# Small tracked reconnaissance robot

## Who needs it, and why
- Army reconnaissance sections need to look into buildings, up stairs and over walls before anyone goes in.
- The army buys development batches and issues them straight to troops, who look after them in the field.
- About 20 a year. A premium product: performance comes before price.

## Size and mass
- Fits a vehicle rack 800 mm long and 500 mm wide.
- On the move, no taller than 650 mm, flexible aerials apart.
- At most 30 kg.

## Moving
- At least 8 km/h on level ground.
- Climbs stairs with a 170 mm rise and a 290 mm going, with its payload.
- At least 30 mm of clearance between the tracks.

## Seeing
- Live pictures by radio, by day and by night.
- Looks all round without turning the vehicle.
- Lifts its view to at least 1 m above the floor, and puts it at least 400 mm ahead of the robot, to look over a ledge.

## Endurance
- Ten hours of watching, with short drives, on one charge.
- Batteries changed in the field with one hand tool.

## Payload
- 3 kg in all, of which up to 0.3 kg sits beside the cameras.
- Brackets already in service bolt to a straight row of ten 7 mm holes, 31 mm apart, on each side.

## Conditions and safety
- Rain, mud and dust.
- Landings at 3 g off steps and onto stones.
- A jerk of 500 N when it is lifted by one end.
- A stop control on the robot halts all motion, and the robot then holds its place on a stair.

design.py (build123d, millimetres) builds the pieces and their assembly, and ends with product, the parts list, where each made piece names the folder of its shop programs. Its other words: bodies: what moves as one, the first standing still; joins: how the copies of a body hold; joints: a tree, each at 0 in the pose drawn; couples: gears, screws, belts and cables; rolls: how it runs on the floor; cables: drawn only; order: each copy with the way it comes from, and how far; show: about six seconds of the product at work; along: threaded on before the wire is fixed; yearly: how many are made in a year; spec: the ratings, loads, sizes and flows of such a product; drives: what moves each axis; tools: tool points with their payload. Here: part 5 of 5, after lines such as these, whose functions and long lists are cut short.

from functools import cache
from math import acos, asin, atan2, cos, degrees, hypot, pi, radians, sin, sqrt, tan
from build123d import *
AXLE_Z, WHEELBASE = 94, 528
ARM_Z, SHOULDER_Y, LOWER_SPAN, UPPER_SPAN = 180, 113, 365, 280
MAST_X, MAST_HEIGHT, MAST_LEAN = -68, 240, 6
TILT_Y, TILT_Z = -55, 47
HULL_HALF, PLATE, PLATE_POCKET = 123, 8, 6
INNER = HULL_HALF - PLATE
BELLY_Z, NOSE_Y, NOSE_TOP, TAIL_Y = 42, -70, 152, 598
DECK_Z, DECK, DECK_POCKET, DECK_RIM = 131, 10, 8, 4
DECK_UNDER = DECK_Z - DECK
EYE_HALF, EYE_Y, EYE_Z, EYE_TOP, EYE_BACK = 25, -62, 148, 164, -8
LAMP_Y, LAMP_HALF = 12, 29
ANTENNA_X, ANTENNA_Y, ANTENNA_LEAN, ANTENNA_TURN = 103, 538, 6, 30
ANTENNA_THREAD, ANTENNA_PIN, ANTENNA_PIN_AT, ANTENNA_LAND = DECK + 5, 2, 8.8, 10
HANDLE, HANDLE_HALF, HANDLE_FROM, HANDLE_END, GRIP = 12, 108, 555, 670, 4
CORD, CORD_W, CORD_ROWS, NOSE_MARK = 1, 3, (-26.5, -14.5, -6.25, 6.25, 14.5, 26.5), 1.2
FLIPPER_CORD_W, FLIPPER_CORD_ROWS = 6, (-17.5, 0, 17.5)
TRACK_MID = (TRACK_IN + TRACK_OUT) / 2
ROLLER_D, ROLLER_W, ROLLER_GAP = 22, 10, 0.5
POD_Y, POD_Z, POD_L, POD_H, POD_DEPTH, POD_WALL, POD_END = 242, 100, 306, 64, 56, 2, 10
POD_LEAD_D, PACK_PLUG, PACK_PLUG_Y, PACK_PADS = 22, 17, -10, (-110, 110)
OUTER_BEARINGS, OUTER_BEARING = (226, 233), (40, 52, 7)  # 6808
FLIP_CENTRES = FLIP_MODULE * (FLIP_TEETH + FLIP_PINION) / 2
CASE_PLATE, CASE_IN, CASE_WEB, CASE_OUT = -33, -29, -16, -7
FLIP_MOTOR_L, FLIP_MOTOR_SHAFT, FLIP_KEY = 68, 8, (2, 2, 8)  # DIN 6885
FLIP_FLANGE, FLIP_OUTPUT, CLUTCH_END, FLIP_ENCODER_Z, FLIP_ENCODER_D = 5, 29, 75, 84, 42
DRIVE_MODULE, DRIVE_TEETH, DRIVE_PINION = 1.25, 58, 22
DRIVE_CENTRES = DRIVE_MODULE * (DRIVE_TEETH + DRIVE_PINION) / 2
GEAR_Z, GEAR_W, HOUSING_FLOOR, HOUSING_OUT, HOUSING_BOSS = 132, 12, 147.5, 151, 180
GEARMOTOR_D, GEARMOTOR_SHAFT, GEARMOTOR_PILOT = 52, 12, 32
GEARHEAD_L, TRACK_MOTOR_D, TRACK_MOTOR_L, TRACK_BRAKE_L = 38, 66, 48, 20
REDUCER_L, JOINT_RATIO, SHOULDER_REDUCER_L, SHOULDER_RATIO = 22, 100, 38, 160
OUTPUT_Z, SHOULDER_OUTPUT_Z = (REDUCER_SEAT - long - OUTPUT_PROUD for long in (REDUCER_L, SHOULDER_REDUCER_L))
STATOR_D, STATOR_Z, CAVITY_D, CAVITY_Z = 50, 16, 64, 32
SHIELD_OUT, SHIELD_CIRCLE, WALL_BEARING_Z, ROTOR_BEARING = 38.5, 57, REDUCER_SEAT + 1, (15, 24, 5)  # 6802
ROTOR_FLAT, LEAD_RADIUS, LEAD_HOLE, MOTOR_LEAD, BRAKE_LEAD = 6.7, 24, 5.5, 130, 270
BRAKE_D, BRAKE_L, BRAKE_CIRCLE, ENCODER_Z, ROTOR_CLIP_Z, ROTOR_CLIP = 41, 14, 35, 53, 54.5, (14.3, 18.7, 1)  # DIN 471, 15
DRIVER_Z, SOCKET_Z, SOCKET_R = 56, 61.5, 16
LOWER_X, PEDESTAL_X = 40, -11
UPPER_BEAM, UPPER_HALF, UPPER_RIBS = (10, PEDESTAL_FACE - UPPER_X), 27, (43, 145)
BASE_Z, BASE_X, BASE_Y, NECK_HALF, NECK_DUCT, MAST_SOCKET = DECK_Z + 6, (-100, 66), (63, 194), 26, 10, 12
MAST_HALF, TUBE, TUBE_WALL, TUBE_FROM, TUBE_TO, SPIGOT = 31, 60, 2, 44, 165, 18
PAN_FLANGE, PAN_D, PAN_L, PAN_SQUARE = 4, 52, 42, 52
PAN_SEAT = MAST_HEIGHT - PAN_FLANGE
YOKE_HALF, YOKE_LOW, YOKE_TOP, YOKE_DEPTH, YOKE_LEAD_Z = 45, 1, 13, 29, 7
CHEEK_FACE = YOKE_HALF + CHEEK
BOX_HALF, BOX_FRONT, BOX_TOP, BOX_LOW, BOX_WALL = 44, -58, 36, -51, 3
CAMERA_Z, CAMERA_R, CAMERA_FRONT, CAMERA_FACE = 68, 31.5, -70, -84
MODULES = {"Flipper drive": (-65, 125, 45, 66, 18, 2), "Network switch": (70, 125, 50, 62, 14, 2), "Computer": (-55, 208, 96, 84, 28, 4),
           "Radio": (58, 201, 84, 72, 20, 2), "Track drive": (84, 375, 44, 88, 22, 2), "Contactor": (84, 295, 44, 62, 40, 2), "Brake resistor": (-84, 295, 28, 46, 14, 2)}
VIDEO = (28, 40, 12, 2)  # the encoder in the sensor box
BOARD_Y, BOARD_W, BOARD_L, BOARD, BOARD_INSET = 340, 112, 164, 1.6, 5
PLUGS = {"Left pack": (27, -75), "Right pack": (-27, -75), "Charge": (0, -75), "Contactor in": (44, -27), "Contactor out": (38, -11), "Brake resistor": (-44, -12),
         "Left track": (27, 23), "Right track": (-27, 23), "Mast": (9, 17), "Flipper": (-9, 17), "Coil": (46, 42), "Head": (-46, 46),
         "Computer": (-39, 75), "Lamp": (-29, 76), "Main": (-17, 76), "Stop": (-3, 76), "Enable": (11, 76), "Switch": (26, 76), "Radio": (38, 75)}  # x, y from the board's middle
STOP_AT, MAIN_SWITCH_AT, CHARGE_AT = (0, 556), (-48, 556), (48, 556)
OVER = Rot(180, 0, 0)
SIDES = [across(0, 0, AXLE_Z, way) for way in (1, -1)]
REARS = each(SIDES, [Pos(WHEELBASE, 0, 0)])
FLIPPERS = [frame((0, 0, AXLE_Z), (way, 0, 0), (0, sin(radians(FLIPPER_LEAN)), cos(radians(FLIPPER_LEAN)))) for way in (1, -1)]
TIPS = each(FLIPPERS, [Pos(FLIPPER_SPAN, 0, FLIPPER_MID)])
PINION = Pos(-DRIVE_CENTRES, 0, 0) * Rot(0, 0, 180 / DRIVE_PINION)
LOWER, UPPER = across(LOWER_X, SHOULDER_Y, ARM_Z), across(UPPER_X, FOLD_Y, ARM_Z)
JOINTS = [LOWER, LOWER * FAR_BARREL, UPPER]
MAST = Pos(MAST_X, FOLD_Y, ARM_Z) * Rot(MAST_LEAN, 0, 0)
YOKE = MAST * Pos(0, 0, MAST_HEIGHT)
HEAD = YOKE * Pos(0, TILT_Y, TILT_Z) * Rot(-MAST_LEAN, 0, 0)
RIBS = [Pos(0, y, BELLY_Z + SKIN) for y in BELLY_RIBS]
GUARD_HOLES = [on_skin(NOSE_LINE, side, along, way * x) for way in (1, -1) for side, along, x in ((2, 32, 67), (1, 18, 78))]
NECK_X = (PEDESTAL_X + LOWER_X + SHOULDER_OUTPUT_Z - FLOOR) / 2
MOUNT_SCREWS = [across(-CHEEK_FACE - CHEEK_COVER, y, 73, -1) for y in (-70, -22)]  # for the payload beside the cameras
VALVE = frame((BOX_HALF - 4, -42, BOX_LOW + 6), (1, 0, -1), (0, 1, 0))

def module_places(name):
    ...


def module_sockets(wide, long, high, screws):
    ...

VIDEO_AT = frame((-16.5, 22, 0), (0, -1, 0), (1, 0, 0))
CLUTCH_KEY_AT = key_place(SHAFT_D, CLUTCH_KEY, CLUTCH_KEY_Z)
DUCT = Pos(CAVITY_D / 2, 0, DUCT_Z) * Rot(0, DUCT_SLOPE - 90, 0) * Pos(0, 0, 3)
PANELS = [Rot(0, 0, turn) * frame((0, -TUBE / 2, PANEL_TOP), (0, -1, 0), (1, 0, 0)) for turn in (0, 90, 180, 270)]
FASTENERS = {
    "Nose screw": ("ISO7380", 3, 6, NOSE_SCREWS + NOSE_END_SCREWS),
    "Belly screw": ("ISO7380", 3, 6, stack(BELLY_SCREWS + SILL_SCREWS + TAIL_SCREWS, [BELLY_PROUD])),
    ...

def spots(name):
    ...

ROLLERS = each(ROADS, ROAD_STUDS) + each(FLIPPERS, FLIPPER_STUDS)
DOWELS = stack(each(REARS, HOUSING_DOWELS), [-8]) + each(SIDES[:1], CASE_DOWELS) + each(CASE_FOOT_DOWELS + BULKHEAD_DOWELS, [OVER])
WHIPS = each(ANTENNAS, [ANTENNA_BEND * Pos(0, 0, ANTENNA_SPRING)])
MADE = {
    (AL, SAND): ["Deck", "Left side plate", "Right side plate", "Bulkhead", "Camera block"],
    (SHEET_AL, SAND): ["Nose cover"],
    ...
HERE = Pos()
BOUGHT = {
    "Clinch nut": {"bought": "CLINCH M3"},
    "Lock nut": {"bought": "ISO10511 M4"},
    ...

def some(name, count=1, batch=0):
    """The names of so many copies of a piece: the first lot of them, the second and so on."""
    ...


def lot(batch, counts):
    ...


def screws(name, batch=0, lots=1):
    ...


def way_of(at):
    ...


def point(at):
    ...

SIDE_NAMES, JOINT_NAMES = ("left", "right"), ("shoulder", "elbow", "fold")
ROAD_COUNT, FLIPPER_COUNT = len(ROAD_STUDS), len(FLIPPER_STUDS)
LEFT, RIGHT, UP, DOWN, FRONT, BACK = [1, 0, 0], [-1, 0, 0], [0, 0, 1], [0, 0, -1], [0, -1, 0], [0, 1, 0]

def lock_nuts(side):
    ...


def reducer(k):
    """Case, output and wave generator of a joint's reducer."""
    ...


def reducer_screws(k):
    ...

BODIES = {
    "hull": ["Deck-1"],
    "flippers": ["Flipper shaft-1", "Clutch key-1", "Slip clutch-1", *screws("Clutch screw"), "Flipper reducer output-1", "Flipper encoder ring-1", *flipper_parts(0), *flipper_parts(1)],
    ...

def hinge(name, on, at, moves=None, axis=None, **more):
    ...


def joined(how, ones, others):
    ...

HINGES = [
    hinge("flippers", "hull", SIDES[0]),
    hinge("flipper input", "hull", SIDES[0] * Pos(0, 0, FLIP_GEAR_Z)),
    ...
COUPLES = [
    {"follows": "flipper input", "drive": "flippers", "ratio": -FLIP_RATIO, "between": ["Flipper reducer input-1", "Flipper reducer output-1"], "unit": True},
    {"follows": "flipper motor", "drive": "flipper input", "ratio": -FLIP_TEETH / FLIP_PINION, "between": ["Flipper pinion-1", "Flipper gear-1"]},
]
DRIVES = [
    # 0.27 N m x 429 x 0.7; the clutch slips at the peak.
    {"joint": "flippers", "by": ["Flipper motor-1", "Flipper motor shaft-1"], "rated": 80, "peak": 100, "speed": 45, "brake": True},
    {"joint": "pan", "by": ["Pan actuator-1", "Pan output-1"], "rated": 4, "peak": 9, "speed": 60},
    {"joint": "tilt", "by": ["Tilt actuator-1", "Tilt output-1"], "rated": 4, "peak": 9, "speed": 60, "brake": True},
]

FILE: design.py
for s, side in enumerate(SIDE_NAMES):
    BODIES |= {
        f"{side} rear wheel": [*lot(s, {"Rear wheel": 1, "Rear hub": 1, "Rear axle": 1, "Bearing spacer": 1, "Gear key": 1, "Rear key": 1, "Drive gear": 1, "Rear bearing inner": 2, "Wheel insert": 8, "Rear wheel screw": 8, "Rear end screw": 1}), f"Axle washer-{3 + s}"],
        f"{side} motor": lot(s, {"Gearmotor shaft": 1, "Drive pinion": 1}),
        f"{side} front wheel": lot(s, {"Front wheel": 1, "Flipper sprocket": 1, "Front hub": 1, "Hub bearing outer": 2, "Wheel washer": 6, "Wheel screw": 6}),
        f"{side} flipper wheel": lot(s, {"Flipper wheel": 1, "Bearing sleeve": 1, "Wheel bearing outer": 2}),
        f"{side} tip": lot(s, {"Tip idler": 2, "Tip axle": 1, "Tip bearing inner": 2, "Tip spacer": 2, "Idler cap": 2, "Idler screw": 2}),
    }
    HINGES += [
        hinge(f"{side} track", "hull", REARS[s] * Pos(0, 0, TRACK_MID), f"{side} rear wheel"),
        hinge(f"{side} motor", "hull", REARS[s] * PINION * Pos(0, 0, GEAR_Z)),
        hinge(f"{side} front wheel", "hull", SIDES[s] * Pos(0, 0, TRACK_MID)),
        hinge(f"{side} flipper wheel", "flippers", SIDES[s] * Pos(0, 0, OUTER_BEARINGS[1])),
        hinge(f"{side} tip", "flippers", TIPS[s]),
    ]
    COUPLES += [
        {"follows": f"{side} motor", "drive": f"{side} track", "ratio": -DRIVE_TEETH / DRIVE_PINION, "between": lot(s, {"Drive pinion": 1, "Drive gear": 1})},
        {"follows": f"{side} front wheel", "drive": f"{side} track", "between": lot(s, {"Front wheel": 1, "Rear wheel": 1}), "belt": f"Track-{s + 1}"},
        {"follows": f"{side} tip", "drive": f"{side} front wheel", "between": [f"Tip idler-{2 * s + 2}", f"Flipper sprocket-{s + 1}"], "belt": f"Flipper track-{s + 1}"},
        {"follows": f"{side} flipper wheel", "drive": f"{side} tip", "between": [f"Flipper wheel-{s + 1}", f"Tip idler-{2 * s + 1}"], "belt": f"Flipper track-{s + 1}"},
    ]
    # 0.56 N m x 18.5 x 0.92; 6000 rpm / 18.5 = 325 rpm, which is 10.3 km/h on the cord line. A slope of 35 degrees asks 9 N m.
    DRIVES.append({"joint": f"{side} track", "by": lot(s, {"Gearmotor": 1, "Gearmotor shaft": 1}), "rated": 9.5, "peak": 20, "speed": 1930, "brake": True})
for k, name in enumerate(JOINT_NAMES):
    BODIES[f"{name} rotor"] = [*lot(k, {"Rotor shaft": 1, "Rotor": 1, "Small bearing inner": 1, "Brake hub": 1, "Encoder ring": 1, "Rotor circlip": 2}), reducer(k)[2], f"Small bearing inner-{5 + k}"]
    HINGES.append(hinge(f"{name} rotor", "upper link" if name == "fold" else "lower link", JOINTS[k] * Pos(0, 0, STATOR_Z), axis=LEFT if name == "fold" else RIGHT))
    COUPLES.append({"follows": f"{name} rotor", "drive": name, "ratio": -(JOINT_RATIO if k else SHOULDER_RATIO), "between": [reducer(k)[2], reducer(k)[1]], "unit": True})
    # The reducers' own ratings; the motors give 0.5 N m x 160 x 0.7 = 56 and 0.5 x 100 x 0.7 = 35. Stretched level with its payload the mast asks 40 N m of the shoulder and 19 of the elbow.
    DRIVES.append({"joint": name, "by": lot(k, {"Stator": 1, "Rotor": 1}), "rated": 28 if k else 52, "peak": 57 if k else 120, "speed": 30, "brake": True})
for k, at in enumerate(ROLLERS, 1):
    BODIES[f"roller {k}"] = [f"Roller-{k}"]
    HINGES.append(hinge(f"roller {k}", "hull" if k <= 2 * ROAD_COUNT else "flippers", at * Pos(0, 0, ROLLER_W / 2)))

SIDE_PLATES, BARRELS = ["Left side plate-1", "Right side plate-1"], ["Lower link-1", "Lower link-1", "Upper link-1"]
JOINS = [
    # The frame, and what closes its openings for good, is screwed up wet with a sealing adhesive.
    *([plate, part, "glue"] for plate in SIDE_PLATES for part in ("Deck-1", "Bulkhead-1")),
    ["Bulkhead-1", "Deck-1", "glue"],
    *joined("glue", ["Camera block-1", "Marker lamp-1"], ["Nose cover-1"]),
    *joined("glue", ["Pedestal-1", "Mast socket-1"], ["Base plate-1"]),
    *joined("glue", some("Antenna spring", 2), ["Deck-1"]),
    *(join for name, count in (("Pack socket", 2), ("Strut", 4)) for join in joined("glue", some(name, count), SIDE_PLATES)),
    # What comes off for service (stub axles, battery cases, base plate, gearmotors, gear housings, tilt actuator, the covers and caps of the mast) is screwed up on a flange sealant that never sets.
    # It holds nothing and so is no join; nor is the sealant that plugs the harness in the pivot's sleeve
    *joined("overmould", some("Track cord", 2 * len(CORD_ROWS)), some("Track", 2)),
    *joined("overmould", some("Flipper track cord", 2 * len(FLIPPER_CORD_ROWS)), some("Flipper track", 2)),
    # Self-adhesive. The mast's panels peel off to reach the column's screws.
    *joined("glue", some("Edge gasket", 2), SIDE_PLATES),
    *joined("glue", some("Cross gasket", 4), ["Bulkhead-1"] * 3 + ["Deck-1"]),
    *joined("glue", some("Battery gasket", 2), some("Battery case", 2)),
    *joined("glue", some("Battery pad", 4), some("Battery lid", 2)),
    *joined("glue", some("Mast panel", 4), ["Mast column-1"]),
    ["Grip-1", "Handle-1", "glue"],
    ["Heat pad-1", "Video encoder-1", "glue"],
    *joined("glue", some("Cradle", 2), ["Deck-1"]),
    # Melted in by their knurls
    *joined("press", some("Wheel insert", 16), some("Rear wheel", 2)),
    *joined("press", [*some("Tilt insert", 4), "Valve insert-1"], ["Sensor box-1"]),
    # Pressed or bonded; bearings, all with two rubber seals, go in against a shoulder, with retaining compound.
    *joined("press", some("Clinch nut", 4), ["Nose cover-1"]),
    *(join for name in ("Inner bush", "Outer bush", "Shaft seal") for join in joined("press", some(name, 2), some("Stub axle", 2))),
    *joined("press", some("Hub bearing outer", 4), some("Front hub", 2)),
    *joined("clamp", [*some("Shaft collar", 2), "Flipper encoder ring-1"], ["Flipper shaft-1"]),
    *joined("press", some("Wheel bearing outer", 4), some("Bearing sleeve", 2)),
    *joined("glue", some("Bearing sleeve", 2), some("Flipper wheel", 2)),
    *joined("press", some("Tip bearing outer", 4), some("Tip carrier", 2)),
    *joined("press", some("Rear bearing outer", 4), some("Gear housing", 2)),
    *joined("press", some("Hub seal", 2), some("Gear housing", 2)),
    *joined("press", some("Dowel", len(DOWELS)), [*some("Axle holder", 2), *["Gear case-1"] * 2, *["Bulkhead-1"] * 2]),
    *joined("glue", some("Drive pinion", 2), some("Gearmotor shaft", 2)),
    *(join for name in ("Stator", "Duct sleeve") for join in joined("glue", some(name, 3), BARRELS)),
    *joined("glue", some("Lead sleeve", 4), [*some("End shield", 3), "Right cheek-1"]),
    *joined("press", some("Small bearing inner", 3), some("Rotor shaft", 3)),
    *joined("press", some("Small bearing inner", 7)[4:], some("Rotor shaft", 3)),
    *joined("press", some("Small bearing outer", 7)[4:], BARRELS),
    *joined("glue", some("Rotor", 3), some("Rotor shaft", 3)),
    ["Small bearing outer-4", "Tilt sleeve-1", "press"],
    ["Tilt sleeve-1", "Sensor box-1", "glue"],
    ["Camera pod-1", "Sensor box-1", "glue"],
    ["Pivot sleeve-1", "Pivot pin-1", "glue"],
    ["Neck sleeve-1", "Pedestal-1", "glue"],
    ["Fold sleeve-1", "Fold spacer-1", "glue"],
    *joined("glue", some("Cable tube", 3), [reducer(k)[1] for k in range(3)]),
    ["Small bearing inner-4", "Pivot pin-1", "press"],
    ["Flipper gear-1", "Flipper reducer input-1", "press"],
    ["Flipper pinion-1", "Flipper motor shaft-1", "glue"],
    ["Driving camera-1", "Camera block-1", "glue"],
    ["Pedestal band-1", "Pedestal-1", "glue"],
    ["Upper band-1", "Upper link-1", "glue"],
    ["Slip ring rotor-1", "Pan output-1", "glue"],
    ["Sensor window-1", "Sensor hood-1", "glue"],
    ["Lens ring-1", "Camera visor-1", "glue"],
    ["Lens window-1", "Lens ring-1", "glue"],
]

# ---------------------------------------------------------------- order of assembly


def put(what, way=None, travel=30):
    what = [what] if isinstance(what, str) else what
    return {"put": what, "from": way, "travel": travel} if way else {"put": what}


def group(name, steps, way, travel):
    return [{"group": name, "steps": steps}, put(f"@{name}", way, travel)]


def drive_in(name, batch=0, lots=1, only=slice(None)):
    """Screws go in along their own axes; those that point the same way in one step."""
    length, steps = FASTENERS[name][2], {}
    for copy in screws(name, batch, lots)[only]:
        steps.setdefault(tuple(way_of(spots(name)[int(copy.rsplit("-")[-1]) - 1])), []).append(copy)
    return [put(names, list(way), length + 2) for way, names in steps.items()]


def bearing(name, number, way, travel=30):
    return put([f"{name} bearing inner-{number}", f"{name} bearing outer-{number}"], way, travel)


def rollers_in(numbers):
    return [put([f"Roller stud-{k}", f"Roller-{k}"], way_of(ROLLERS[k - 1]), 10) for k in numbers]


def side_ways(s):
    return (LEFT, RIGHT) if s == 0 else (RIGHT, LEFT)


def front_axle_steps(s):
    (out, inward), n = side_ways(s), s + 1
    return [
        *group(f"stub axle {n}", [put(f"Stub axle-{n}"), put(f"Inner bush-{n}", inward), put(f"Outer bush-{n}", out), put(f"Shaft seal-{n}", out, 10)], out, 130),
        *drive_in("Stub screw", s, 2),
        *group(f"front hub {n}", [put(f"Front hub-{n}"), bearing("Hub", 2 * n - 1, inward), bearing("Hub", 2 * n, out)], out, 115),
        {"put": [f"Circlip-{n}"], "in_place": "opened"},
        put(f"Front wheel-{n}", out, 115), put(f"Flipper sprocket-{n}", out, 55), put(some("Wheel washer", 6, s), out, 15), *drive_in("Wheel screw", s, 2),
    ]


def rear_drive_steps(s):
    """The motor comes up through the open belly, and out through the side plate into its holder."""
    (out, inward), n = side_ways(s), s + 1
    axle = [put(f"Rear axle-{n}"), put(f"Gear key-{n}", BACK, 8), put(f"Drive gear-{n}", out, 70)]
    housing = [put(f"Gear housing-{n}"), bearing("Rear", 2 * n - 1, inward), put(f"Bearing spacer-{n}", out), bearing("Rear", 2 * n, out), *group(f"rear axle {n}", axle, inward, 70),
               {"put": [f"Rear key-{n}"], "path": [[0, 6, 0], [30 * out[0], 0, 0]]}, put(f"Hub seal-{n}", out, 25)]
    holder = [put(f"Axle holder-{n}"), put(some("Dowel", 2, s), out, 12), *drive_in("Tension screw", s, 2)]
    wheel = [put(f"Rear wheel-{n}"), put(some("Wheel insert", 8, s), out, 10), put(f"Rear hub-{n}", out, 20), *drive_in("Rear wheel screw", s, 2)]
    return [put(f"Holder ring-{n}", out, 5), *group(f"axle holder {n}", holder, out, 15), put(some("Holder washer", 4, s), out, 5), *drive_in("Holder screw", s, 2), put(f"Tension block-{n}", out, 15), *drive_in("Block screw", s, 2),
            {"put": [f"Gearmotor-{n}", f"Gearmotor shaft-{n}"], "path": [[31 * inward[0], 0, 0], [0, 0, -100]]}, *drive_in("Gearmotor screw", s, 2), put(f"Drive pinion-{n}", out, 20),
            *group(f"gear housing {n}", housing, out, 20), *drive_in("Housing screw", s, 2), *group(f"rear wheel {n}", wheel, out, 70), put(f"Axle washer-{2 + n}", out, 10), *drive_in("Rear end screw", s, 2)]


def running_gear_steps(s):
    (out, inward), n = side_ways(s), s + 1
    lid = [put(f"Battery lid-{n}"), put(some("Battery pad", 2, s), inward, 12)]
    rail = [put(f"Roller rail-{n}"), *rollers_in(range(s * ROAD_COUNT + 1, n * ROAD_COUNT + 1))]
    return [put(f"Battery case-{n}", out), *drive_in("Pod screw", s, 2), put(f"Pack socket-{n}", inward, 15), put(some("Strut", 2, s), out, 60), *drive_in("Strut screw", s, 2), *group(f"roller rail {n}", rail, DOWN, 20), *drive_in("Rail screw", s, 2),
            put(f"Battery-{n}", out, 75), put(f"Battery gasket-{n}", out, 10), *group(f"battery lid {n}", lid, out, 12), *drive_in("Lid screw", s, 2)]


def track_steps(name, s, rows):
    """A track comes with its cords wound in. With its tensioner run in, it is laid over one wheel and then the other."""
    track = f"{name.lower()} {s + 1}"
    return [{"group": track, "steps": [put(f"{name}-{s + 1}"), {"put": some(f"{name} cord", len(rows), s), "in_place": "wound"}]}, {"put": [f"@{track}"], "in_place": "wound"}]


def flipper_steps(s):
    (out, inward), n, (strip_nuts, carrier_nuts) = side_ways(s), s + 1, lock_nuts(s)
    along, strips, first = list(Plane(FLIPPERS[s]).x_dir), some("Roller strip", 4, s), 2 * ROAD_COUNT + s * FLIPPER_COUNT + 1
    tip = [put(f"Tip carrier-{n}"), bearing("Tip", 2 * n, inward, 10), put(f"Tip axle-{n}", out, 40), bearing("Tip", 2 * n - 1, out, 20),
           put(f"Tip spacer-{2 * n - 1}", out, 10), put(f"Tip spacer-{2 * n}", inward, 10), put(f"Tip idler-{2 * n - 1}", out, 20), put(f"Tip idler-{2 * n}", inward, 20),
           put(f"Idler cap-{2 * n - 1}", out, 10), put(f"Idler cap-{2 * n}", inward, 10), *drive_in("Idler screw", s, 2)]
    jack = {"put": [f"Tip tension screw-{n}"], "path": [[-21.5 * v for v in along], [20 * v for v in out]]}
    flipper = [put(f"Flipper hub-{n}"), put(f"Flipper arm-{n}", out), *drive_in("Flipper arm screw", s, 2), jack, *group(f"tip {n}", tip, along, 40), *drive_in("Carrier screw", s, 2), put(carrier_nuts, inward, 10),
               put(strips[1:3], out, 10), put(strips[::3], inward, 10), *drive_in("Strip screw", s, 2), put(strip_nuts, inward, 10), *rollers_in(range(first, first + FLIPPER_COUNT)),
               *group(f"flipper wheel {n}", [put(f"Bearing sleeve-{n}"), bearing("Wheel", 2 * n - 1, out), bearing("Wheel", 2 * n, out), put(f"Flipper wheel-{n}", out, 20)], out, 20)]
    return [put(f"Flipper key-{n}", along, 8), *group(f"flipper {n}", flipper, out, 50), put(f"Hub cap-{n}", out, 15), put(f"Axle washer-{n}", out, 10), *drive_in("Flipper end screw", s, 2),
            *track_steps("Flipper track", s, FLIPPER_CORD_ROWS)]


def joint_steps(k):
    """The reducer goes on last: until then an anvil reaches through its seat, and backs first the wall bearing's inner ring, then the rotor shaft's foot."""
    n, (case, output, generator), (brake_clip, wave_clip) = k + 1, reducer(k), some("Rotor circlip", 2, k)
    return [{"put": [f"Duct sleeve-{n}"], "path": [[22 * v for v in way_of(JOINTS[k] * DUCT)], [30, 0, 0]]}, bearing("Small", 5 + k, LEFT, 60),
            put(f"Rotor shaft-{n}", LEFT, 70), put([f"Stator-{n}", f"Rotor-{n}"], LEFT, 50), bearing("Small", n, LEFT, 35),
            *group(f"end shield {n}", [put(f"End shield-{n}"), put(f"Lead sleeve-{n}", LEFT, 10)], LEFT, 35), put([f"Brake-{n}", f"Brake hub-{n}"], LEFT), *drive_in("Brake screw", k, 3),
            put(f"Encoder ring-{n}", LEFT, 10), {"put": [brake_clip], "in_place": "opened"}, put(f"Joint drive-{n}", LEFT), *drive_in("Shield screw", k, 3),
            put(generator, RIGHT, 15), {"put": [wave_clip], "in_place": "opened"}, put([case, output], RIGHT), *drive_in(*reducer_screws(k)), put(f"Cable tube-{n}", RIGHT, 95)]


def cap_steps(k):
    """Once the harness is threaded and its plugs are in."""
    return [put(f"Joint cap-{k + 1}", LEFT, 10), *drive_in("Cap screw", k, 3)]


def nose_steps():
    nose = [put("Nose cover-1"), *(put(f"Clinch nut-{k}", way_of(at * OVER), 5) for k, at in enumerate(GUARD_HOLES, 1)), put("Nose guard-1", FRONT, 20), *drive_in("Guard screw"),
            put("Camera block-1", UP), put("Driving camera-1", FRONT, 20), put("Marker lamp-1", UP, 10), *drive_in("Nose fitting screw")]
    return [{"put": some("Edge gasket", 2), "in_place": "wound"}, put("Cross gasket-1", UP, 5), put("Cross gasket-2", DOWN, 5), *group("nose", nose, FRONT, 140), *drive_in("Nose screw")]


def belly_steps():
    way = [0, 0.5, -1]
    belly = [put("Belly-1"), put("Breather-1", BACK, 12), put("Panel nut-5", FRONT, 12)]
    return [put(some("Belly rib", len(RIBS)), DOWN, 20), *drive_in("Rib screw"), put("Cross gasket-3", DOWN, 5), put("Cross gasket-4", BACK, 5), *group("belly", belly, way, 30), *drive_in("Belly screw"),
            put(some("Runner", 2), DOWN, 10), *drive_in("Runner screw"), put("Handle-1", UP, 10), *drive_in("Handle screw"), {"put": ["Grip-1"], "in_place": "wound"}]


def flipper_drive_steps():
    motor = [put("Motor plate-1"), put(["Flipper motor-1", "Flipper motor shaft-1"], RIGHT, 20), *drive_in("Flipper motor screw"), put("Flipper pinion-1", LEFT, 15)]
    drive = [put("Gear case-1"), put(some("Dowel", 2, 2), RIGHT, 15), put(some("Dowel", 2, 3), BACK, 10), put(["Flipper reducer-1", "Flipper reducer input-1", "Flipper reducer output-1"], LEFT), *drive_in("Flipper reducer screw"),
             put("Flipper gear-1", RIGHT, 15), *group("flipper motor", motor, RIGHT, 15), *drive_in("Motor plate screw"), put("Slip clutch-1", LEFT, 10), *drive_in("Clutch screw")]
    return [put(some("Dowel", 2, 4), LEFT, 10), put(some("Dowel", 2, 5), RIGHT, 10), put("Flipper read head-1", FRONT, 10), *drive_in("Read head screw"), *group("flipper drive", drive, FRONT, 40), *drive_in("Gear case screw")]


def flipper_shaft_steps():
    shaft = [put("Flipper shaft-1"), put("Clutch key-1", way_of(FLIPPERS[0] * CLUTCH_KEY_AT), 8), put("Flipper encoder ring-1", LEFT, 160), put("Shaft collar-1", LEFT, 140)]
    return [*group("flipper shaft", shaft, LEFT, 370), put("Shaft collar-2", RIGHT, 140)]


def head_steps():
    mast_up = way_of(MAST)
    visor = [put("Camera visor-1"), *group("lens", [put("Lens ring-1"), put("Lens window-1", BACK, 10)], BACK, 15)]
    pod = [put("Camera pod-1"), put("Zoom camera-1", FRONT, 70), *drive_in("Camera screw", 1, 3), put("Visor gasket-1", FRONT, 10), *group("visor", visor, FRONT, 10), *drive_in("Hood screw", only=slice(4, 8))]
    head = [put("Sensor box-1"), put("Tilt sleeve-1", RIGHT, 15), bearing("Small", 4, RIGHT, 15), put("Pivot seal-1", RIGHT, 10), put("Pivot pin-1", RIGHT, 15), put("Pivot sleeve-1", RIGHT, 20),
            {"put": ["Video encoder-1"], "path": [[0, -15, 0], [16, 0, 0], [0, -70, 0]]}, *drive_in("Camera screw", 2, 3), put(some("Tilt insert", 4), LEFT, 10), put("Heat pad-1", LEFT, 50), put(["Tilt actuator-1", "Tilt output-1"], LEFT, 50), *drive_in("Tilt screw"),
            put("Valve insert-1", way_of(VALVE), 10), put("Purge valve-1", way_of(VALVE), 10), *group("camera pod", pod, UP, 20), *drive_in("Hood screw", only=slice(8, 10)), put("Thermal camera-1", FRONT, 40), *drive_in("Camera screw", 0, 3),
            put("Hood gasket-1", FRONT, 10), *group("hood", [put("Sensor hood-1"), put("Sensor window-1", BACK, 10)], FRONT, 10), *drive_in("Hood screw", only=slice(4)),
            put("Left cheek-1", LEFT, 10), put("Right cheek-1", RIGHT, 10), *drive_in("Cheek pivot screw")]
    pan = [put(["Pan actuator-1", "Pan output-1"]), put(["Slip ring-1", "Slip ring rotor-1"], way_of(MAST * OVER), 15), *drive_in("Slip ring screw")]
    top = [put("Pan housing-1"), *group("pan actuator", pan, mast_up, 70), *drive_in("Pan screw"), put("Yoke base-1", mast_up, 10), *drive_in("Yoke screw"),
           *group("head", head, mast_up, 20), *drive_in("Cheek foot screw"), put("Lead sleeve-4", RIGHT, 12), put("Cheek cover-1", LEFT, 10), put("Right cheek cover-1", RIGHT, 10), *drive_in("Cheek cover screw"), *drive_in("Mount screw")]
    return [put("Mast column-1", mast_up), *group("mast top", top, mast_up, 30), *drive_in("Column screw"), *(put(f"Mast panel-{k}", way_of(MAST * at), 5) for k, at in enumerate(PANELS, 1))]

def arm_steps():
    pedestal = [put("Pedestal-1"), put("Pedestal band-1", RIGHT, 55), put("Neck sleeve-1", DOWN, 20), put("Base plate-1", DOWN, 10), *drive_in("Pedestal screw"), put("Mast socket-1", DOWN, 10)]
    lower = [put("Lower link-1"), *joint_steps(0), *joint_steps(1)]
    upper = [put("Upper link-1"), put("Upper band-1", RIGHT, 60), *joint_steps(2), put("Fold spacer-1", RIGHT, 20), put("Fold sleeve-1", RIGHT, 10), put("Mast foot-1", RIGHT, 10), *drive_in("Fold screw"),
             *cap_steps(2), put("Foot cover-1", RIGHT, 10), *drive_in("Foot cover screw")]
    return [*group("pedestal", pedestal, UP, 50), *drive_in("Base screw"), put(some("Cradle", 2), UP, 20),
            {"group": "lower link", "steps": lower}, {"put": ["@lower link"], "path": [[36, 0, 0], [0, 0, 100]]}, *drive_in("Output screw", 0, 2), put("Pedestal cover-1", RIGHT, 10), *drive_in("Pedestal cover screw"),
            {"group": "upper link", "steps": upper}, {"put": ["@upper link"], "path": [[-20, 0, 0], [0, 0, 100]]}, *drive_in("Output screw", 1, 2), put("Upper cover-1", RIGHT, 10), *drive_in("Upper cover screw"),
            *cap_steps(0), *cap_steps(1), put("Lower cover-1", LEFT, 10), *drive_in("Lower cover screw"), *head_steps()]


ORDER = [
    put("Deck-1"),
    put(["Stop button-1", "Main switch-1", "Charge socket-1", *some("Antenna spring", 2)], UP), put(["Stop button nut-1", *some("Panel nut", 4)], DOWN),
    put("Bulkhead-1", FRONT, 10), *drive_in("Bulkhead screw"), *flipper_drive_steps(), *arm_steps(),
    put("Left side plate-1", LEFT, 130), put("Right side plate-1", RIGHT, 130), *drive_in("Frame screw"), *flipper_shaft_steps(),
    *(step for s in (0, 1) for step in front_axle_steps(s) + rear_drive_steps(s) + running_gear_steps(s)), *nose_steps(),
    put(["Power board-1", *some("Track drive", 2), "Flipper drive-1", "Network switch-1", "Computer-1", "Radio-1", "Contactor-1", "Brake resistor-1"], DOWN, 80), *drive_in("Module screw"), *drive_in("Board screw"),
    *belly_steps(),
    *(step for s in (0, 1) for step in track_steps("Track", s, CORD_ROWS) + flipper_steps(s)),
    put("Data antenna-1", way_of(WHIPS[0]), 15), put("Video antenna-1", way_of(WHIPS[1]), 15),
]

# ---------------------------------------------------------------- cables

BEND = 3.3  # radius of a cable's bends, in diameters


def cable(d, *legs):
    """Straight runs and round bends through corners; each leg is (body, frame, corners in that frame)."""
    corners = [(body, (at * Pos(*p)).position) for body, at, points in legs for p in points]
    ways = [(b - a).normalized() for (_, a), (_, b) in zip(corners, corners[1:])]
    through = [(*corners[0], ways[0])]
    for (body, here), before, after in zip(corners[1:], ways, ways[1:]):
        reach = BEND * d * tan(radians(before.get_angle(after)) / 2)
        through += [(body, here - before * reach, before), (body, here + after * reach, after)] if reach > 0.1 else [(body, here, after)]
    through.append((*corners[-1], ways[-1]))
    return {"d": d, "finish": "black rubber", "through": [[body, [round(v, 2) for v in p], [round(v, 3) for v in way]] for body, p, way in through]}


def in_hull(*corners):
    return "hull", HERE, corners


def dip(end, level):
    """From a socket that faces down to the level at which its cable runs."""
    return [end, (*end[:2], level)]


def link(d, start, end, level, *between):
    return cable(d, in_hull(*dip(start, level), *((*p, level) for p in between), *dip(end, level)[::-1]))


def plug(name):
    return PLUGS[name][0], BOARD_Y + PLUGS[name][1], DECK_UNDER - BOARD


def socket(name, number, side=0):
    """Sockets count from the right, the front row first."""
    return tuple((module_places(name)[side] * module_sockets(*MODULES[name][2:])[number]).position)


def duct(reach, aside):
    return tuple((DUCT * Pos(0, aside, -reach)).position)


def track_cables(s):
    way, side = (1, -1)[s], SIDE_NAMES[s].title()
    inner, outer = (0, 2)[:: way]
    motor = (way * (HULL_HALF - GEARHEAD_L - TRACK_MOTOR_L - TRACK_BRAKE_L / 2), WHEELBASE - DRIVE_CENTRES - GEARMOTOR_D / 2, AXLE_Z - 2)
    return [
        link(6, (way * (INNER - 2), POD_Y, POD_Z + PACK_PLUG_Y - 10), plug(f"{side} pack"), 60),
        link(6, plug(f"{side} track"), socket("Track drive", outer, s), (76, 72)[s]),
        cable(6, in_hull(*dip(socket("Track drive", 3 + outer, s), 62), (motor[0], 424, motor[2]), motor)),
        link(3, socket("Computer", (11, 6)[s]), socket("Track drive", 3 + inner, s), 81),
        link(3, socket("Radio", (11, 6)[s]), (way * ANTENNA_X, ANTENNA_Y, DECK_Z - ANTENNA_THREAD), 65.5, ((104, 295), (-92, 405))[s]),
    ]


def joint_cables(k):
    body = "upper link" if k == 2 else "lower link"
    up_and_in = lambda r: [(r, 0, SOCKET_Z - 1), (SOCKET_R, 0, SOCKET_Z - 1)]
    return [cable(2, (body, JOINTS[k] * Rot(0, 0, MOTOR_LEAD), [(LEAD_RADIUS, 0, CAVITY_Z - 3), *up_and_in(LEAD_RADIUS)])),
            cable(1.5, (body, JOINTS[k] * Rot(0, 0, BRAKE_LEAD), [(BRAKE_D / 2, 0, SHIELD_OUT + 5), (27, 0, SHIELD_OUT + 5), *up_and_in(27)]))]


def from_tube(aside):
    """Out of a joint's tube and into the drive's socket."""
    return [(0, aside, SOCKET_Z), (-SOCKET_R, aside, SOCKET_Z)]


def into_duct(aside, reach):
    """From the drive's other socket through its notch into the link."""
    return [(SOCKET_R, aside, SOCKET_Z), (SOCKET_R + 4, aside, SOCKET_Z), duct(2, aside), duct(reach, aside)]


def harness(aside, *end):
    """One of the mast's two bundles, from the socket in the base plate from drive to drive."""
    return [
        cable(2.5, in_hull((NECK_X, SHOULDER_Y + aside, BASE_Z), (NECK_X, SHOULDER_Y + aside, ARM_Z), (LOWER_X + OUTPUT_Z, SHOULDER_Y + aside, ARM_Z)), ("lower link", LOWER, [(0, aside, CAVITY_Z), *from_tube(aside)])),
        cable(2.5, ("lower link", LOWER, into_duct(aside, 30)), ("lower link", JOINTS[1], into_duct(-aside, 30)[::-1])),
        cable(2.5, ("lower link", JOINTS[1], from_tube(-aside)[::-1]),
              ("upper link", UPPER, [(UPPER_SPAN, aside, UPPER_BEAM[1]), (UPPER_SPAN, aside, 24), (UPPER_RIBS[1] - 30, aside, 24), *into_duct(aside, 60)[::-1]])),
        cable(2.5, ("upper link", UPPER, [*from_tube(aside)[::-1], (0, aside, CAVITY_Z)]), ("mast", MAST, [(MAST_HALF, aside, 0), (0, aside, 0), (0, aside, 100), *end])),
    ]


def to_the_mast(d, start, level, x, y, *between):
    return link(d, start, (NECK_X + x, SHOULDER_Y + y, DECK_UNDER), level, *between)


def video(number, out):
    """A socket of the video encoder, and a corner so far in front of it."""
    return [tuple((VIDEO_AT * module_sockets(*VIDEO)[number] * Pos(0, 0, z)).position) for z in (0, out)]


BUNDLE, NOSE_WAY = 1.6, [(30, 5, 143), (56, 36, 128)]
CHEEK_RUN = -(CHEEK_FACE - 1.2)
CABLES = [
    *track_cables(0), *track_cables(1),
    link(5, plug("Flipper"), socket("Flipper drive", 5), 84, (-52, 195)),
    link(4, plug("Computer"), socket("Computer", 9), 79),
    link(4, plug("Radio"), socket("Radio", 8), 86, (14, 340)),
    link(3, plug("Switch"), socket("Network switch", 3), 70),
    link(4, plug("Stop"), (*STOP_AT, DECK_Z - 26), 79),
    link(4, plug("Main"), (*MAIN_SWITCH_AT, DECK_Z - 22), 66),
    link(5, plug("Charge"), (*CHARGE_AT, DECK_Z - 18), 88, (-12, 480)),
    link(6, plug("Contactor in"), socket("Contactor", 2), 61),
    link(6, plug("Contactor out"), socket("Contactor", 5), 61),
    link(4, plug("Coil"), socket("Contactor", 3), 67),
    link(4, plug("Brake resistor"), socket("Brake resistor", 3), 86),
    link(3, plug("Enable"), socket("Computer", 10), 60),
    link(3, socket("Computer", 0), socket("Flipper drive", 3), 80),
    link(4, socket("Computer", 5), socket("Network switch", 4), 77),
    link(4, socket("Radio", 4), socket("Network switch", 5), 87),
    link(5, socket("Flipper drive", 0), (CASE_PLATE - FLIP_MOTOR_L + 11, -FLIP_CENTRES, AXLE_Z - 16), 60),
    link(3, socket("Flipper drive", 2), (FLIP_ENCODER_Z + 4, 30, AXLE_Z - 8), 66, (70, 80), (70, 36)),
    cable(2, in_hull((0, EYE_Y + 14, EYE_Z + 3), (0, -38, 155), (0, -19, 155), (0, -12, 143), *NOSE_WAY, (56, 40, 88), *dip(socket("Network switch", 0), 88)[::-1])),
    cable(2, in_hull((0, LAMP_Y, NOSE_TOP), (0, LAMP_Y, 143), (30, LAMP_Y, 143), (52, 38, 128), (52, 40, 57.5), *dip(plug("Lamp"), 57.5)[::-1])),
    to_the_mast(4.5, plug("Mast"), 88, 0, 3),
    to_the_mast(2.5, plug("Head"), 63, 0, -1),
    to_the_mast(2.5, socket("Computer", 4), 84, -4, -1),
    to_the_mast(2.5, socket("Network switch", 1), 82, 4, -1),
    *(lead for k in range(3) for lead in joint_cables(k)),
    *harness(-BUNDLE, (0, -BUNDLE, PAN_SEAT - PAN_L - 22)),
    *harness(BUNDLE, (0, 17, 140), (0, 17, PAN_SEAT - PAN_L)),
    cable(2, ("mast", MAST, [(20, 0, PAN_SEAT - PAN_L), (20, 0, PAN_SEAT - PAN_L - 32), (3, 0, PAN_SEAT - PAN_L - 32), (3, 0, PAN_SEAT - PAN_L - 22)])),
    cable(2, ("yoke", YOKE, [(2, 0, PAN_SEAT - PAN_L + 8 - MAST_HEIGHT), (2, 0, YOKE_LEAD_Z), (CHEEK_RUN, 0, YOKE_LEAD_Z), (CHEEK_RUN, -18, 19), (CHEEK_RUN, -28, TILT_Z), (CHEEK_RUN, TILT_Y, TILT_Z), (-YOKE_HALF, TILT_Y, TILT_Z)]),
          ("head", HEAD, [(-24, 0, 0), *video(3, 10)[::-1]])),
    cable(2, ("head", HEAD, [*video(1, 18), (BOX_HALF - PAN_FLANGE - PAN_L, -8, 7)])),
    cable(2, ("head", HEAD, [*video(2, 16), (-14, -18, -7), (-14, -26, -7)])),
    cable(2, ("head", HEAD, [*video(0, 16), (-12, -28, 18), (0, -37, 22), (0, -37, CAMERA_Z - 18)])),
]

product = {
    "name": "Small tracked reconnaissance robot",
    "yearly": 20,
    "pieces": {
        **{name: {"folder": name.lower().replace(" ", "_"), "material": material, "finish": finish} for (material, finish), names in MADE.items() for name in names},
        **BOUGHT,
        **{name: {"bought": f"{standard} {'' if standard == 'TAPPING' else 'M'}{d}x{length}"} for name, (standard, d, length, _) in FASTENERS.items()},
    },
    "bodies": BODIES,
    "joins": JOINS,
    "joints": HINGES,
    "couples": COUPLES,
    "drives": DRIVES,
    # It runs on its tracks, 12 under these wheels
    "rolls": {"along": FRONT, "wheels": [["left track", "Rear wheel-1"], ["right track", "Rear wheel-2"]]},
    "tools": [{"on": "Right cheek-1", "at": point(YOKE * MOUNT_SCREWS[0]), "payload_kg": 0.3}, {"on": "Deck-1", "at": [0, BOARD_Y, DECK_Z], "payload_kg": 2.7}],
    # Rails
    #   Packs, 25.2 V, 2 x 17.5 Ah: each through its own 40 A fuse and ideal diode, so that neither can charge the other and either is changed alone.
    #   The charging socket feeds each pack through 7.5 A and a diode of its own; it also moves a robot whose packs are flat.
    #   Drives, 25.2 V, 40 A, 80 A peak: through the 100 A contactor, whose coil main switch and stop button feed in series. It closes once a 22 ohm PTC has charged the drives;
    #   the computer watches its mirror contact, and a diode takes the coil's current when the button opens. Behind it each track has a 25 A fuse, the flipper drive 10 A and the mast 6.3 A.
    #   Above 31 V a chopper puts what the motors give back into the brake resistor: 440 W at most, where a slope of 35 degrees at 1 m/s gives 190.
    #   The stop button's second contact takes 12 V from every drive's safe-torque-off input, by a core in the CAN cables: all brakes close, whatever the rail does.
    #   Logic, behind a 5 A fuse and the main switch: 12 V, 3 A from the step-down converter to computer, radio, network switch with driving camera, and lamp; 25.2 V, 1 A to the head.
    # Loads
    #   Track motors, with their brakes and encoders: one 6 mm hybrid cable each from its track drive; the drives take 2.5 mm2 from the board and CAN from the computer.
    #   Flipper motor, brake and encoder: 5 mm hybrid cable from the flipper drive; the shaft's read head goes to that drive's second input.
    #   Shoulder, elbow and fold: stator and brake leads to the drive in each barrel, which reads the encoder ring itself.
    #   Two bundles of loose PTFE cores, laid untwisted at mid-range, pass from the mast's socket through the hollow shafts, and are plugged at each drive.
    #   One has the drives' 0.5 mm2 pair, CAN and the stop line, for shoulder, elbow, fold, pan and, past the slip ring, tilt.
    #   The other has the head's supply and one Ethernet pair, which runs unbranched from the network switch through the slip ring to the video encoder. Both cameras plug into that.
    #   Antennas: 3 mm coaxial cables from the radio.
    "cables": CABLES,
    "order": ORDER,
    "show": [
        {"move": {"flippers": 95, "roll": 250}, "seconds": 1.5},
        {"move": {"shoulder": 90, "elbow": 170, "fold": 74, "roll": 400}, "seconds": 2},
        {"move": {"pan": 180, "tilt": 40}, "seconds": 1.2},
        {"move": {"pan": 360, "tilt": -30}, "seconds": 1.2},
        {"move": {"shoulder": 0, "elbow": 0, "fold": 0, "tilt": 0, "flippers": 0, "roll": 0}, "seconds": 2},
    ],
    # Ten hours at 85 W on average: watching, with short drives.
    "spec": {"size": [800, 500, None], "grams": 30000, "volts": 25.2, "watts": 85, "run_hours": 10,
             # The clutch's setting; the robot lifted by its handle with a jerk; half its weight at 3 g on an end roller.
             "loads": [{"joint": "flippers", "newton_metres": 100}, {"on": "Handle-1", "newtons": 500, "way": UP, "at": [0, HANDLE_END - HANDLE / 2, DECK_Z]},
                       {"on": "Roller rail-1", "newtons": 490, "way": UP, "at": point(ROLLERS[0])}]},
}
